Subject: Swivel caster for our office chairs

Hello,

We build about 100,000 office chairs a year, each on a five-legged star base, and need a new swivel caster for them: 500,000 pieces a year. The chairs stand in carpeted offices. People turn and shuffle on the spot all day, so the caster has to follow any direction easily and roll freely, with no brake. Hair and carpet fluff are what usually stop our present ones.

Each leg has a plain steel socket, 11.0 to 11.2 mm in bore and 24 mm deep, with a 0.4 mm, 45 degree chamfer at its mouth. The flat underside of the leg rests on the caster. Buyers fit the casters at home, so they must push in by hand without tools. They must stay in against a 25 N pull in any of our sockets, and come out whole when someone does pull them.

Each caster carries up to 400 N standing still. From floor to leg we have 76 mm at most, and the caster may be 52 mm wide. Wheels should be at least 50 mm in diameter, to cross carpet edges. Five casters travel loose in every carton, so please keep each under 120 g. We want them black, with no screws or caps in sight and no joint line across the housing. They should suit the EN 12529 tests for carpeted floors.

We aim to pay no more than 0.60 euro each, assembled.

The maker will be a furniture-fittings firm with die casting, presswork, machining, plastics moulding and an assembly line. It buys from the usual suppliers of rubber, bearings, wire goods, cold-formed parts, welded parts, paint and plating.

Regards,
Purchasing, seating

---

**What the chair asks**

The brief gives 400 N per caster, standing still. The caster must trail, so its stem has to stand beside the wheel axis. That offset turns the load into a bending moment on the swivel, and this moment has to be carried within 76 mm of height.

**One wheel or two**

A single wheel in a fork needs the whole swivel above the wheel. Even with the smallest allowed wheel, 50 mm, only 26 mm is left for clearance, fork crown, swivel and collar. A single tread also has to scrub when the chair turns on the spot. Two wheels on one axle can turn opposite ways, and the stem can drop between them. I take two wheels.

The wheels are 60 mm. Boss, lip, running gap and collar rise 8.6 mm above them, so the leg sits 68.6 mm from the floor. With the same rise, 70 mm wheels would bring that to 78.6 mm, over the limit.

The offset is 17.5 mm. The stem's socket is 15 mm across and the axle boss 14 mm, so they need 14.5 mm between centres to pass each other. With the socket stacked on top of the axle boss instead, the ball under the stem would rise by 10 mm and the height would again reach 78.6 mm. At 25 mm offset the stem boss would overhang the 60.5 mm band that closes the space between the wheels, and the moment with both wheels loaded would grow from 7 to 10 Nm.

Across the width, the band takes 19 mm, just enough for the stem boss. With 1 mm gaps, the 52 mm limit leaves 15.5 mm for each wheel. I use 13 mm, which makes 47 mm overall.

**A body that weighs little and shows no seam**

The body holds roughly 13 cm³ of material. In zinc alloy that is near 87 g, and with about 50 g of steel in the other parts the caster would pass 120 g before it had wheels. PA6 is light, tough enough for snap fits, and runs on greased steel without separate bushes. At 500,000 a year, injection moulds pay for themselves.

A mould opening along the axle would be simpler, but it would leave a seam across the visible band. I open it along the stem and form the side pockets and the axle bore with two slides. The shape then needs 1 degree of draft on its boss and ribs, and even walls: a 2.5 mm band, a 3 mm web and 2 mm ribs. The band covers the upper half and leaves the floor side open.

**Wheels without a screw**

Carpet calls for a hard tread, so each wheel is one PA6 moulding with no tyre. Solid wheels would weigh about 77 g the pair; with the steel that is 127 g, already too much. Each wheel is therefore a cup with a 2.5 mm rim and face, stiffened by 24 ribs.

A through-axle with a cap or screw would show, and would add parts. Instead the hub is blind and snaps onto the axle. Two short beads leave 7.3 mm between them; the axle's head is 7.75 mm, so each bead catches 0.22 mm. Because the beads don't run all round, the hub can go oval to let the head pass. The blind hub also keeps fluff off the bearing from outside.

The axle is low-carbon steel, 41 mm long, with 7.75 mm journals. Its knurled middle presses into the body. If one wheel takes the whole 400 N on uneven floor, the moment at the knurl's end is 400 × 10.25 = 4,100 Nmm, or 90 MPa on the 7.75 mm section. That is low for this steel, which yields near 180 MPa even before cold working. It is cut from wire, pointed on the header and rolled, which wastes almost nothing.

**A swivel that carries 9.6 Nm**

The stem turns in two greased seats, nominally 10 and 9 mm in bore and about 20 mm apart. With both wheels loaded the moment is 400 × 17.5 = 7,000 Nmm. If one wheel takes it all, its tread also lies 16.25 mm to the side, so the lever is 23.9 mm and the moment 9,600 Nmm. The seats share that as 9,600 / 20 = 480 N each. On the lower seat, 8.75 by 3.7 mm of stem bears, which makes 15 MPa. The stem itself is worst just below its step: 480 × 17 mm on the 8.75 mm section gives 124 MPa.

The vertical load could sit on the collar, but that would rub at a radius near 6 mm. I put a bought 7 mm hardened ball under the stem's tip instead. Its contact lies within 2.3 mm of the axis, and the collar stays 0.8 mm clear of the body. The ball presses on nearly 4 mm of nylon at 400 / 38.5 = 10 MPa.

Turned from 15 mm bar, the stem would use 74 g of steel for a 33 g part. The price aim rules that out, so it is cold headed. Only the upper ring groove, 1.5 mm deep, is cut on a lathe; the shallower lower one is rolled.

**Staying in the leg, and staying whole**

A plain press-fit shank can't suit sockets from 11.0 to 11.2 mm and still go in by hand. I make the shank 10.9 mm and let an open ring of 1.4 mm spring wire, 11.5 mm across when free, take up the difference.

When the caster is pulled, the stem must not stay behind in the leg, and when the chair is lifted, the body must not drop off. A second ring, of 0.8 mm wire, sits in a lower groove and snaps behind a bead in the body's bore. The groove's flank slopes at 40 degrees to the axis and the bead's back at 45, so a pull wedges the ring outward and locks it. The body drops about half a millimetre before it is caught.

**Running fits in nylon**

PA6 swells with moisture and the steel gains zinc, so axle and stem get 0.25 mm of play on diameter at the narrow end of each bore. Draft makes it larger elsewhere.

**Putting it together**

1. Press the axle into the body against a stop, so both ends stand out equally.
2. Grease the axle's ends and the stem bore.
3. Snap on the first wheel with the axle's far end supported, then the second.
4. Drop in the ball.
5. Spring both rings onto the stem from the side.
6. Press the stem in until the lower ring passes its bead.

No step needs a screw or adhesive.

**Check against the brief**

One change called for below is not yet in the model: it still has the open wire grip ring.

- Load, 400 N: met by the axle at 90 MPa and the stem at 124 MPa, against a yield near 180 MPa, even with all of it on one wheel. Body and wheels are to be tested.
- Floor to leg, 76 mm: met, 68.6 mm.
- Width, 52 mm: met, 47 mm.
- Wheel, 50 mm or more: met, 60 mm.
- Socket depth, 24 mm: met, the shank is 22 mm long.
- Mass, 120 g: met, 98 g.
- Swivel and free rolling: met in layout, with no stop and no brake. Ease of turning is to be tested.
- 25 N pull in any socket: missed at one end. I estimate 18 N in a slick 11.2 mm socket and about 30 N at usual friction, still to be tested.
- Fitting by hand: missed at the other end. An 11.0 mm socket may take about 215 N by estimate, which can mean body weight or a mallet. A stiffer or larger ring would help the hold and worsen this. Before release the ring must give way to a grip with a gentler nose, softer but sprung in further, and its force must be worked out for both ends of the range.
- Coming out whole: the ring locks by its geometry. The hold, estimated at 400 N, is to be tested.
- Hair and fluff: to be tested. The hubs are closed outside, but the floor side is open.
- Black: met. In plain zinc the stem's collar would show as a bright rim under the leg, so the stem's zinc is passivated black, which may cost a little more.
- No screws, caps or seam across the band: met. The tread has a fine seam at its inner edge.
- EN 12529: to be tested.
- 0.60 euro: not costed. Headed steel, snapped wheels, plain bearings and one bought ball serve it.

Two more trade-offs remain. Wheel play grows from 0.25 mm at the axle's head to 0.36 mm at the hub's drafted mouth, before tolerances, so an unloaded wheel can be felt to rock. And the grip ring is highly stressed in the narrowest socket, so the grip that replaces it needs checking over repeated fittings.

design.py (build123d, millimetres) builds the pieces and their assembly, and ends with product, the parts list, where each made piece names the folder of its shop programs. Its other words: bodies: what moves as one, the first standing still; joins: how the copies of a body hold; joints: a tree, each at 0 in the pose drawn; lifted: off the floor for this move; flexible: thin and springy; order: each copy with the way it comes from, and how far; show: about six seconds of the product at work; stands: false if it is held, hung or bolted down; mounted: what a wall, door or bench holds; part_of: the larger machine; carries: the load of its use; yearly: how many are made in a year; spec: the ratings, loads, sizes and flows of such a product; tolerances: datums, sizes and fits that matter, by piece.

FILE: design.py
from math import cos, radians, sin, sqrt, tan

from build123d import *


DRAFT, RIB_DRAFT, BORE_DRAFT = 1, 0.5, 0.6
SLOPE, BORE_SLOPE = tan(radians(DRAFT)), tan(radians(BORE_DRAFT))
PLAY = 0.25  # on the diameter of the running fits, at a bore's narrow end; tolerances and zinc leave 0.2 at least
BORE_TOL, JOURNAL_TOL, SNAP_TOL = [0, 0.1], [-0.03, 0.03], [-0.05, 0.05]  # on the diameter
RATED_LOAD = 400  # newtons along the stem

# The outer faces of wheels and body carry a fine mould grain; they are drawn smooth

# Wheel
WHEEL_D, TREAD_W, DOME = 60, 11.5, 1.5
TREAD_DRAFT = 0.6  # under a sitter the wheel gives by more than this taper, and rolls on the breadth of its tread
OUTER_EDGE_R, INNER_EDGE_R, SEAM = 2, 0.8, 0.1  # the inner edge is set in from the tread at the mould's seam
RIM_T = 2.5
FACE_T = 2.5
LUG_L, LUG_T, LUG_SUNK = 2.6, 1.5, 1
SPOKES, SPOKE_SUNK, SPOKE_STEP_R = 12, 5.5, 2
RIB_LAP, RIB_ROOT_R = 1, 0.5  # how far a rib runs into the wall that it meets, and its root radius
HUB_D, HUB_PROUD, AXLE_BORE = 12, 3, 8
BEADS, BEAD_ARC = 2, 60  # short snap beads, clear of the spokes: the hub goes oval to let them pass
BEAD_H, BEAD_BACK, BEAD_LAND, BEAD_LEAD = 0.35, 0.35, 0.6, 1.5  # the stem bore's bead has the same land and lead
GATE_AT, GATE_NOTCH_W, GATE_SUNK = 5.2, 3, 0.6  # the gate's scar lies below the hub's thrust face
ROOT_R, MOUTH = 0.8, 0.5  # inside corners, and the chamfer of each bore

# Body
BAND_D, BAND_W, BAND_T, BAND_EDGE_R = 60.5, 19, 2.5, 1
WHEEL_GAP = 1
OFFSET = 17.5
BOSS_D, BOSS_TOP, BOSS_BLEND_R, BOSS_EDGE_R = 17.6, 34, 1.5, 0.3
LIP_D, LIP_H, LIP_R = 13, 1.2, 0.4
WEB_T, RIB_T, RIB_W, RIB_ANGLES = 3, 2, 14, (-45, 0, 45)  # the first rib ties the axle boss to the stem socket
AXLE_BOSS_D, END_PLAY = 14, 0.2
SOCKET_D, BALL_AT = 15, 4.5  # the socket ends in a dome about the ball's centre
UPPER_BORE, LOWER_BORE, UPPER_SEAT_L = 10, 9, 7  # the swivel's two seats
RECESS_H, RECESS_W = 0.25, 0.8  # takes the retaining ring
BALL_D, BALL_PLAY, BALL_PROUD, CUP_H = 7, 0.1, 1.8, 0.8  # the ball stands in a cup in the stem's tip

# Stem: the shank is the 11 x 22 grip-ring fitting for office chair sockets of 11.0 to 11.2
SHANK_D, SHANK_L = 10.9, 22
TOP_D, TOP_CHAMFER, TOP_R = 8.5, 0.8, 0.8
COLLAR_D, COLLAR_T, COLLAR_GAP = 14.5, 2.6, 0.8
COLLAR_R, SEAT_EDGE_R, NECK_R = 1.2, 0.7, 0.4  # the chair stands on the flat between the last two
GRIP_GROOVE_D, GRIP_GROOVE_W, GRIP_LAND = 7.9, 2, 5.5
KEEP_GROOVE_D, KEEP_GROOVE_W, KEEP_LAND = 7.2, 0.6, 4.5  # at its root; the flank toward the tip slopes
KEEP_RAMP = 40  # flatter than the recess's 45 degree back, so that a pull wedges the ring outward and locks it
TIP_CHAMFER, STEP_L = 0.8, 1.5

# Rings
GRIP_RING_D, GRIP_WIRE, RING_ARC = 11.5, 1.4, 255  # free
KEEP_WIRE = 0.8
RING_CHAMFER = 0.2  # of the wire's diameter: the ends ride over a bore's mouth without digging in

# Axle
AXLE_L, POINT_L, POINT_D = 41, 1, 6.8  # pressed in against a stop of the fixture, which also backs it for the first wheel
KNURL_D, KNURL_L = 8.1, 12  # the band before knurling
AXLE_GROOVE_D, AXLE_GROOVE_W, AXLE_HEAD = 7, 2.8, 7  # the head is the journal under the tread

# Places along the axle, from the body's middle
RIM_AT = BAND_W / 2 + WHEEL_GAP
WHEEL_W = TREAD_W + DOME
HALF_WIDTH = RIM_AT + WHEEL_W
AXLE_BOSS_L = 2 * (RIM_AT - HUB_PROUD - END_PLAY)
AXLE_D = AXLE_BORE - PLAY
HEAD_AT = AXLE_L / 2 - AXLE_HEAD

# Places in the wheel, from the rim's inner face
HUB_FLOOR = WHEEL_W - FACE_T
BEAD_AT = HEAD_AT - RIM_AT - END_PLAY

# Places along the stem, from the axle
SOCKET_FLOOR = BALL_AT - BALL_D / 2
TIP_AT = SOCKET_FLOOR + BALL_D - CUP_H
CUP_R = (BALL_D + BALL_PLAY) / 2
LIP_TOP = BOSS_TOP + LIP_H

# Places on the stem, from its tip
JOURNAL_D, TIP_D = UPPER_BORE - PLAY, LOWER_BORE - PLAY
JOURNAL_L = LIP_TOP + COLLAR_GAP - TIP_AT
STEP_AT = LIP_TOP - UPPER_SEAT_L - TIP_AT
STEM_L = JOURNAL_L + COLLAR_T + SHANK_L
GRIP_AT = STEM_L - GRIP_LAND - GRIP_GROOVE_W / 2
KEEP_RAMP_L = (TIP_D - KEEP_GROOVE_D) / 2 / tan(radians(KEEP_RAMP))
KEEP_AT = KEEP_LAND + KEEP_RAMP_L

# The recess in the stem bore, and the bead above it
KEEP_RING_D = LOWER_BORE + 2 * RECESS_H
RECESS_AT = TIP_AT + KEEP_AT - RECESS_W / 2
KEEP_BEAD_AT = RECESS_AT + RECESS_W + RECESS_H

STEM_AXIS = Axis((0, -OFFSET, 0), (1, 0, 0))
ON_STEM_AXIS = Plane.XY.shift_origin((0, -OFFSET, 0))


def corners(sketch, *points):
    """The sketch's vertices nearest to these points."""
    return [sketch.vertices().sort_by_distance(p)[0] for p in points]


def rib(length, height, step=0):
    """A drafted rib that stands on z = 0 and runs along -x from inside the rim; past the lug it is lower by the step."""
    with BuildPart() as part:
        with BuildSketch():
            with Locations((RIB_LAP, 0)):
                Rectangle(length + RIB_LAP, LUG_T, align=(Align.MAX, Align.CENTER))
        extrude(amount=height, taper=RIB_DRAFT)
        if step:
            with BuildSketch(Plane.XZ) as section:
                Polygon((-length, height - step), (-LUG_L, height - step), (step * SLOPE - LUG_L, height), (-length, height), align=None)
                fillet(corners(section, (-LUG_L, height - step)), SPOKE_STEP_R)
            extrude(amount=LUG_T, both=True, mode=Mode.SUBTRACT)
    return part.part


def make_wheel():
    """The rim's inner face lies on z = 0, the domed face toward +z."""
    r, bore = WHEEL_D / 2, AXLE_BORE / 2
    shoulder = (r - (TREAD_W - INNER_EDGE_R) * tan(radians(TREAD_DRAFT)), TREAD_W)
    dome_r = (shoulder[0] ** 2 + DOME**2) / (2 * DOME)

    def under_face(x):
        return x, WHEEL_W - dome_r + sqrt((dome_r - FACE_T) ** 2 - x**2)

    rim_root = under_face(r - RIM_T - HUB_FLOOR * SLOPE)
    hub_root = under_face(HUB_D / 2 + (HUB_FLOOR + HUB_PROUD) * SLOPE)
    rib_root = (HUB_FLOOR + TREAD_W) / 2
    lug = rib(LUG_L, rib_root - LUG_SUNK)
    spoke = rib(r - RIM_T - HUB_D / 2 + RIB_LAP, rib_root - LUG_SUNK, SPOKE_SUNK - LUG_SUNK)
    bead_top = BEAD_AT - BEAD_BACK
    bead_foot = bead_top - BEAD_LAND - BEAD_LEAD
    wide = bore + (BEAD_AT + HUB_PROUD - MOUTH) * BORE_SLOPE

    with BuildPart() as wheel:
        # Cup and hub
        with BuildSketch(Plane.XZ) as section:
            with BuildLine():
                RadiusArc((0, WHEEL_W), shoulder, dome_r)
                Polyline(shoulder, (r, INNER_EDGE_R), (r - SEAM, INNER_EDGE_R))
                RadiusArc((r - SEAM, INNER_EDGE_R), (r - SEAM - INNER_EDGE_R, 0), INNER_EDGE_R)
                Polyline((r - SEAM - INNER_EDGE_R, 0), (r - RIM_T, 0), rim_root)
                RadiusArc(hub_root, rim_root, dome_r - FACE_T)
                Polyline(hub_root, (HUB_D / 2, -HUB_PROUD), (0, -HUB_PROUD), (0, WHEEL_W))
            make_face()
            fillet(corners(section, shoulder), OUTER_EDGE_R)
            fillet(corners(section, rim_root, hub_root), ROOT_R)
        revolve(axis=Axis.Z)

        # Lugs that stiffen the tread; every second one runs on to the hub as a spoke
        with Locations(Location((0, 0, rib_root), (180, 0, 0))):
            with PolarLocations(r - RIM_T, SPOKES):
                add(spoke)
            with PolarLocations(r - RIM_T, SPOKES, start_angle=180 / SPOKES):
                add(lug)
        flanks = wheel.faces().filter_by(GeomType.PLANE).filter_by(Plane.XY, reverse=True)
        walls = wheel.faces().filter_by(GeomType.PLANE, reverse=True).filter_by(GeomType.CYLINDER, reverse=True).edges()
        fillet([edge for edge in flanks.edges() if edge in walls and edge.geom_type != GeomType.LINE], RIB_ROOT_R)

        # Blind bore, straight where it runs on the axle's head, and the gate's notch
        with BuildSketch(Plane.XZ):
            Polygon((0, -HUB_PROUD), (wide + MOUTH, -HUB_PROUD), (wide, MOUTH - HUB_PROUD),
                    (bore, BEAD_AT), (bore, HUB_FLOOR - MOUTH), (bore - MOUTH, HUB_FLOOR), (0, HUB_FLOOR), align=None)
        revolve(axis=Axis.Z, mode=Mode.SUBTRACT)
        with Locations((0, GATE_AT, -HUB_PROUD)):
            Box(GATE_NOTCH_W, HUB_D / 2, 2 * GATE_SUNK, mode=Mode.SUBTRACT)

        # Snap beads
        for k in range(BEADS):
            with BuildSketch(Plane.XZ.rotated((0, 0, k * 360 / BEADS - BEAD_ARC / 2))):
                Polygon((wide, bead_foot), (wide, BEAD_AT), (bore, BEAD_AT),
                        (bore - BEAD_H, bead_top), (bore - BEAD_H, bead_top - BEAD_LAND), align=None)
            revolve(axis=Axis.Z, revolution_arc=BEAD_ARC)
    return wheel.part


def make_body():
    """The axle lies on z, the web on z = 0; the floor side is toward -x."""
    r, half, web = BAND_D / 2, BAND_W / 2, WEB_T / 2
    inner, lean = r - BAND_T, half * SLOPE
    foot = web - ROOT_R / 8  # a rib's root radius runs out in the web
    boss_end = AXLE_BOSS_L / 2
    boss_face = AXLE_BOSS_D / 2 - boss_end * SLOPE
    bore_floor = SOCKET_FLOOR + BALL_D - BALL_PROUD
    upper, lower = UPPER_BORE / 2, LOWER_BORE / 2
    upper_wide, lower_wide = upper + UPPER_SEAT_L * BORE_SLOPE, lower + (RECESS_AT - bore_floor) * BORE_SLOPE

    with BuildPart() as body:
        # Stem boss, outside the band
        with BuildSketch(ON_STEM_AXIS) as section:
            Polygon((TIP_AT, 0), (BOSS_TOP, 0), (BOSS_TOP, BOSS_D / 2), (TIP_AT, BOSS_D / 2 + (BOSS_TOP - TIP_AT) * SLOPE), align=None)
            fillet(corners(section, (BOSS_TOP, BOSS_D / 2)), BOSS_EDGE_R)
        revolve(axis=STEM_AXIS)
        Cylinder(r - BAND_T / 2, BAND_W, mode=Mode.SUBTRACT)

        # Band, with the web inside it
        with BuildSketch(Plane.YZ) as section:
            Polygon((0, -web), (inner, -web), (inner + lean, -half), (r, -half),
                    (r, half), (inner + lean, half), (inner, web), (0, web), align=None)
            fillet(corners(section, (r, half), (r, -half)), BAND_EDGE_R)
            fillet(corners(section, (inner, web), (inner, -web)), ROOT_R)
        revolve(axis=Axis.Z)

        # The boss blends into the band
        boss = body.faces().filter_by(GeomType.CONE).sort_by_distance((BOSS_TOP, -OFFSET, 0))[0]
        fillet(boss.edges().filter_by(GeomType.BSPLINE), BOSS_BLEND_R)

        # Ribs from the axle boss to the band; those on the floor side are halved next
        for angle in -90, *RIB_ANGLES, 90:
            root = RIB_T / 2 if angle in RIB_ANGLES else RIB_T
            tip, toe = root - (RIB_W / 2 - foot) * SLOPE, root + RIB_LAP
            with BuildSketch(Plane.YZ.rotated((0, 0, angle))) as section:
                Polygon((0, 0), (toe, 0), (toe, foot), (root, foot), (tip, RIB_W / 2), (0, RIB_W / 2), align=None)
                fillet(corners(section, (root, foot)), ROOT_R)
                mirror(about=Plane.YZ)
                mirror(about=Plane.XZ)
            extrude(amount=r - BAND_T / 2, dir=(cos(radians(angle)), sin(radians(angle)), 0))

        # The floor side is open from the axle's level
        split(bisect_by=Plane.YZ)

        # Stem socket, its dome and the lip round its mouth
        with BuildSketch(ON_STEM_AXIS) as section:
            with BuildLine():
                Polyline((BALL_AT - SOCKET_D / 2, 0), (LIP_TOP, 0), (LIP_TOP, LIP_D / 2), (BOSS_TOP, LIP_D / 2),
                         (BOSS_TOP, SOCKET_D / 2), (BALL_AT, SOCKET_D / 2))
                CenterArc((BALL_AT, 0), SOCKET_D / 2, 90, 90)
            make_face()
            fillet(corners(section, (LIP_TOP, LIP_D / 2)), LIP_R)
        revolve(axis=STEM_AXIS)

        # Axle boss
        with BuildSketch(Plane.XZ):
            Polygon((0, -boss_end), (0, boss_end), (-boss_face, boss_end), (-AXLE_BOSS_D / 2, 0), (-boss_face, -boss_end), align=None)
        revolve(axis=Axis.Z)

        # Axle bore
        with Locations((0, 0, boss_end), Location((0, 0, -boss_end), (180, 0, 0))):
            CounterSinkHole(AXLE_BORE / 2, AXLE_BORE / 2 + MOUTH, depth=boss_end, counter_sink_angle=90)

        # Stem bore: upper seat, relief, bead, the ring's recess, lower seat and the ball's seat
        with BuildSketch(ON_STEM_AXIS):
            with BuildLine():
                Polyline((SOCKET_FLOOR, 0), (LIP_TOP, 0), (LIP_TOP, upper_wide + MOUTH),
                         (LIP_TOP - MOUTH, upper_wide), (LIP_TOP - MOUTH - UPPER_SEAT_L, upper),
                         (KEEP_BEAD_AT + BEAD_LAND + BEAD_LEAD, KEEP_RING_D / 2), (KEEP_BEAD_AT + BEAD_LAND, lower), (KEEP_BEAD_AT, lower),
                         (RECESS_AT + RECESS_W, KEEP_RING_D / 2), (RECESS_AT, KEEP_RING_D / 2),
                         (RECESS_AT - RECESS_H, lower_wide), (bore_floor, lower),
                         (bore_floor, CUP_R), (SOCKET_FLOOR + CUP_R, CUP_R))
                RadiusArc((SOCKET_FLOOR, 0), (SOCKET_FLOOR + CUP_R, CUP_R), CUP_R)
            make_face()
        revolve(axis=STEM_AXIS, mode=Mode.SUBTRACT)
    return body.part


def make_stem():
    """The tip lies on z = 0, the shank toward +z."""
    journal, collar, shank, seat = JOURNAL_D / 2, COLLAR_D / 2, SHANK_D / 2, JOURNAL_L + COLLAR_T
    with BuildPart() as stem:
        with BuildSketch(Plane.XZ) as section:
            Polygon((0, 0), (TIP_D / 2, 0), (TIP_D / 2, STEP_AT - STEP_L), (journal, STEP_AT), (journal, JOURNAL_L),
                    (collar, JOURNAL_L), (collar, seat), (shank, seat),
                    (shank, STEM_L - TOP_CHAMFER), (TOP_D / 2, STEM_L), (0, STEM_L), align=None)
            fillet(corners(section, (collar, JOURNAL_L)), COLLAR_R)
            fillet(corners(section, (collar, seat)), SEAT_EDGE_R)
            fillet(corners(section, (journal, JOURNAL_L), (shank, seat)), NECK_R)
            chamfer(corners(section, (TIP_D / 2, 0)), TIP_CHAMFER)
            fillet(corners(section, (shank, STEM_L)), TOP_R)
        revolve(axis=Axis.Z)

        # Cup for the ball, and the ring grooves
        with Locations((0, 0, CUP_H - CUP_R)):
            Sphere(CUP_R, mode=Mode.SUBTRACT)
        with BuildSketch(Plane.XZ):
            with Locations((GRIP_GROOVE_D / 2, GRIP_AT)):
                Rectangle(shank, GRIP_GROOVE_W, align=(Align.MIN, Align.CENTER))
            Polygon((TIP_D / 2, KEEP_LAND), (TIP_D / 2, KEEP_AT + KEEP_GROOVE_W),
                    (KEEP_GROOVE_D / 2, KEEP_AT + KEEP_GROOVE_W), (KEEP_GROOVE_D / 2, KEEP_AT), align=None)
        revolve(axis=Axis.Z, mode=Mode.SUBTRACT)
    return stem.part


def make_axle():
    """Both ends alike. The knurl's crests stand 8.3 across and bite into the body; its plain band is drawn"""
    r, end = AXLE_D / 2, AXLE_L / 2
    with BuildPart() as axle:
        with BuildSketch(Plane.XZ):
            Polygon((0, 0), (KNURL_D / 2, 0), (KNURL_D / 2, KNURL_L / 2), (r, KNURL_L / 2 + MOUTH),
                    (r, end - POINT_L), (POINT_D / 2, end), (0, end), align=None)
            with Locations((AXLE_GROOVE_D / 2, HEAD_AT)):
                Rectangle(r, AXLE_GROOVE_W, align=(Align.MIN, Align.MAX), mode=Mode.SUBTRACT)
            mirror(about=Plane.XZ)
        revolve(axis=Axis.Z)
    return axle.part


def open_ring(outside, wire):
    """A wire ring about z that starts on +x."""
    with BuildPart() as ring:
        with BuildSketch(Plane.XZ):
            with Locations(((outside - wire) / 2, 0)):
                Circle(wire / 2)
        revolve(axis=Axis.Z, revolution_arc=RING_ARC)
        chamfer(ring.faces().filter_by(GeomType.PLANE).edges(), RING_CHAMFER * wire)
    return ring.part


def make_grip_ring():
    return open_ring(GRIP_RING_D, GRIP_WIRE)


def make_retaining_ring():
    return open_ring(KEEP_RING_D, KEEP_WIRE)


def make_ball():
    with BuildPart() as ball:
        Sphere(BALL_D / 2)
    return ball.part


if __name__ == "__main__":
    middle = Location((0, 0, HALF_WIDTH))
    stem_tip = middle * Location((TIP_AT, -OFFSET, 0), (0, 90, 0))
    wheel = make_wheel()
    gap_up = (0, 0, -RING_ARC / 2)
    inside = GRIP_RING_D / 2 - GRIP_WIRE
    half_gap = radians(180 - RING_ARC / 2) + RING_CHAMFER * GRIP_WIRE / inside
    hang = inside * cos(half_gap) - sqrt((GRIP_GROOVE_D / 2) ** 2 - (inside * sin(half_gap)) ** 2)
    assembly = Compound(children=[
        middle * make_body(),  # Body-1
        middle * make_axle(),  # Axle-1
        middle * Location((0, 0, RIM_AT)) * wheel,  # Wheel-1
        middle * Location((0, 0, -RIM_AT), (180, 0, 180 / SPOKES)) * wheel,  # Wheel-2
        middle * Location((BALL_AT, -OFFSET, 0)) * make_ball(),  # Thrust ball-1
        stem_tip * make_stem(),  # Stem-1
        stem_tip * Location((hang, 0, GRIP_AT), gap_up) * make_grip_ring(),  # Grip ring-1
        stem_tip * Location((0, 0, KEEP_AT), gap_up) * make_retaining_ring(),  # Retaining ring-1
    ])

product = {
    "name": "Twin-wheel office chair caster",
    "yearly": 500000,
    "pieces": {
        "Body": {"folder": "body", "material": "PA6", "finish": "black plastic"},
        "Wheel": {"folder": "wheel", "material": "PA6", "finish": "black plastic"},
        "Axle": {"folder": "axle", "material": "cold-heading steel C10C", "finish": "zinc steel"},
        "Stem": {"folder": "stem", "material": "cold-heading steel C10C", "finish": "black steel"},  # zinc, passivated black: the collar shows
        "Grip ring": {"folder": "grip_ring", "material": "spring steel", "finish": "zinc steel", "flexible": True},
        "Retaining ring": {"folder": "retaining_ring", "material": "spring steel", "finish": "zinc steel", "flexible": True},
        "Thrust ball": {"bought": f"BALL {BALL_D}"},
    },
    # The three bores are greased at assembly; the grease is no piece here
    "bodies": {
        "stem": ["Stem-1", "Grip ring-1", "Retaining ring-1"],
        "body": ["Body-1", "Axle-1", "Thrust ball-1"],
        "upper wheel": ["Wheel-1"],
        "lower wheel": ["Wheel-2"],
    },
    "joins": [
        ["Axle-1", "Body-1", "press"],
        ["Grip ring-1", "Stem-1", "snap"],
        ["Retaining ring-1", "Stem-1", "snap"],
        # These three hold along their axes only, and leave the swivel and the wheels free to turn
        ["Retaining ring-1", "Body-1", "snap"],
        ["Wheel-1", "Axle-1", "snap"],
        ["Wheel-2", "Axle-1", "snap"],
    ],
    "joints": [
        {"name": "swivel", "type": "hinge", "on": "stem", "moves": "body", "at": [BOSS_TOP, -OFFSET, HALF_WIDTH], "axis": [1, 0, 0], "lifted": True},
        {"name": "upper wheel", "type": "hinge", "on": "body", "moves": "upper wheel", "at": [0, 0, HALF_WIDTH + RIM_AT], "axis": [0, 0, 1]},
        {"name": "lower wheel", "type": "hinge", "on": "body", "moves": "lower wheel", "at": [0, 0, HALF_WIDTH - RIM_AT], "axis": [0, 0, 1]},
    ],
    "order": [
        {"put": ["Body-1"]},
        {"put": ["Axle-1"], "from": [0, 0, 1], "travel": AXLE_L},
        {"put": ["Wheel-1"], "from": [0, 0, 1], "travel": 20},
        {"put": ["Wheel-2"], "from": [0, 0, -1], "travel": 20},
        {"put": ["Thrust ball-1"], "from": [1, 0, 0], "travel": 40},
        {"group": "stem", "steps": [
            {"put": ["Stem-1"]},
            {"put": ["Grip ring-1", "Retaining ring-1"], "from": [0, 0, -1], "travel": 15},
        ]},
        {"put": ["@stem"], "from": [1, 0, 0], "travel": 40},
    ],
    "show": [
        {"move": {"upper wheel": 360, "lower wheel": 360}, "seconds": 2},
        {"move": {"swivel": 360, "upper wheel": 720, "lower wheel": 0}, "seconds": 4},
    ],
    "carries": [{"on": ["Wheel-1", "Wheel-2"], "newtons": RATED_LOAD, "way": [1, 0, 0]}],
    "stands": False,
    "mounted": ["Stem-1"],  # held in the chair's socket by the grip ring's friction, and taken as fixed there
    "part_of": "office chair",
    "spec": {
        "size": [WHEEL_D / 2 + TIP_AT + STEM_L, BAND_D, 2 * HALF_WIDTH],
        "grams": 98,
        "loads": [{"on": f"Wheel-{k}", "newtons": RATED_LOAD / 2, "way": [1, 0, 0],
                   "at": [-WHEEL_D / 2, 0, HALF_WIDTH + side * (RIM_AT + TREAD_W / 2)]}
                  for k, side in ((1, 1), (2, -1))],
    },

    "tolerances": {
        "Wheel": {"datums": [[HUB_D / 2 - 1, 0, -HUB_PROUD], [AXLE_BORE / 2, 0, TREAD_W / 2]],
                  "features": [{"at": [AXLE_BORE / 2, 0, TREAD_W / 2], "size": BORE_TOL},
                               {"at": [AXLE_BORE / 2 - BEAD_H, 0, BEAD_AT - BEAD_BACK - BEAD_LAND / 2], "size": SNAP_TOL}]},
        "Body": {"datums": [[AXLE_BOSS_D / 2 - 1, 0, AXLE_BOSS_L / 2], [0, 0, 0]],
                 "features": [{"at": [0, 0, 0], "d": AXLE_BORE, "size": [-0.09, 0]},
                              {"at": [LIP_TOP - UPPER_SEAT_L, -OFFSET, UPPER_BORE / 2], "size": BORE_TOL},
                              {"at": [TIP_AT, -OFFSET, LOWER_BORE / 2], "size": BORE_TOL},
                              {"at": [TIP_AT + KEEP_AT, -OFFSET, KEEP_RING_D / 2], "size": BORE_TOL},
                              {"at": [KEEP_BEAD_AT + BEAD_LAND / 2, -OFFSET, LOWER_BORE / 2], "size": SNAP_TOL}]},
        # The steel is gauged before knurling and plating
        "Axle": {"datums": [[POINT_D / 4, 0, -AXLE_L / 2]],
                 "features": [{"at": [KNURL_D / 2, 0, 0], "size": [0, 0.06]},
                              *[{"at": [AXLE_D / 2, 0, side * z], "size": JOURNAL_TOL} for side in (1, -1) for z in (AXLE_BOSS_L / 2 + 1, HEAD_AT + 1)]]},
        "Stem": {"datums": [[COLLAR_D / 2 - COLLAR_R, 0, JOURNAL_L + COLLAR_T]],
                 "features": [{"at": [SHANK_D / 2, 0, STEM_L - SHANK_L / 2], "size": [0, 0.07]},
                              {"at": [GRIP_GROOVE_D / 2, 0, GRIP_AT], "size": SNAP_TOL},
                              {"at": [JOURNAL_D / 2, 0, (STEP_AT + JOURNAL_L) / 2], "size": JOURNAL_TOL},
                              {"at": [KEEP_GROOVE_D / 2, 0, KEEP_AT + KEEP_GROOVE_W / 2], "size": SNAP_TOL},
                              {"at": [TIP_D / 2, 0, KEEP_LAND / 2], "size": JOURNAL_TOL}]},
    },
}
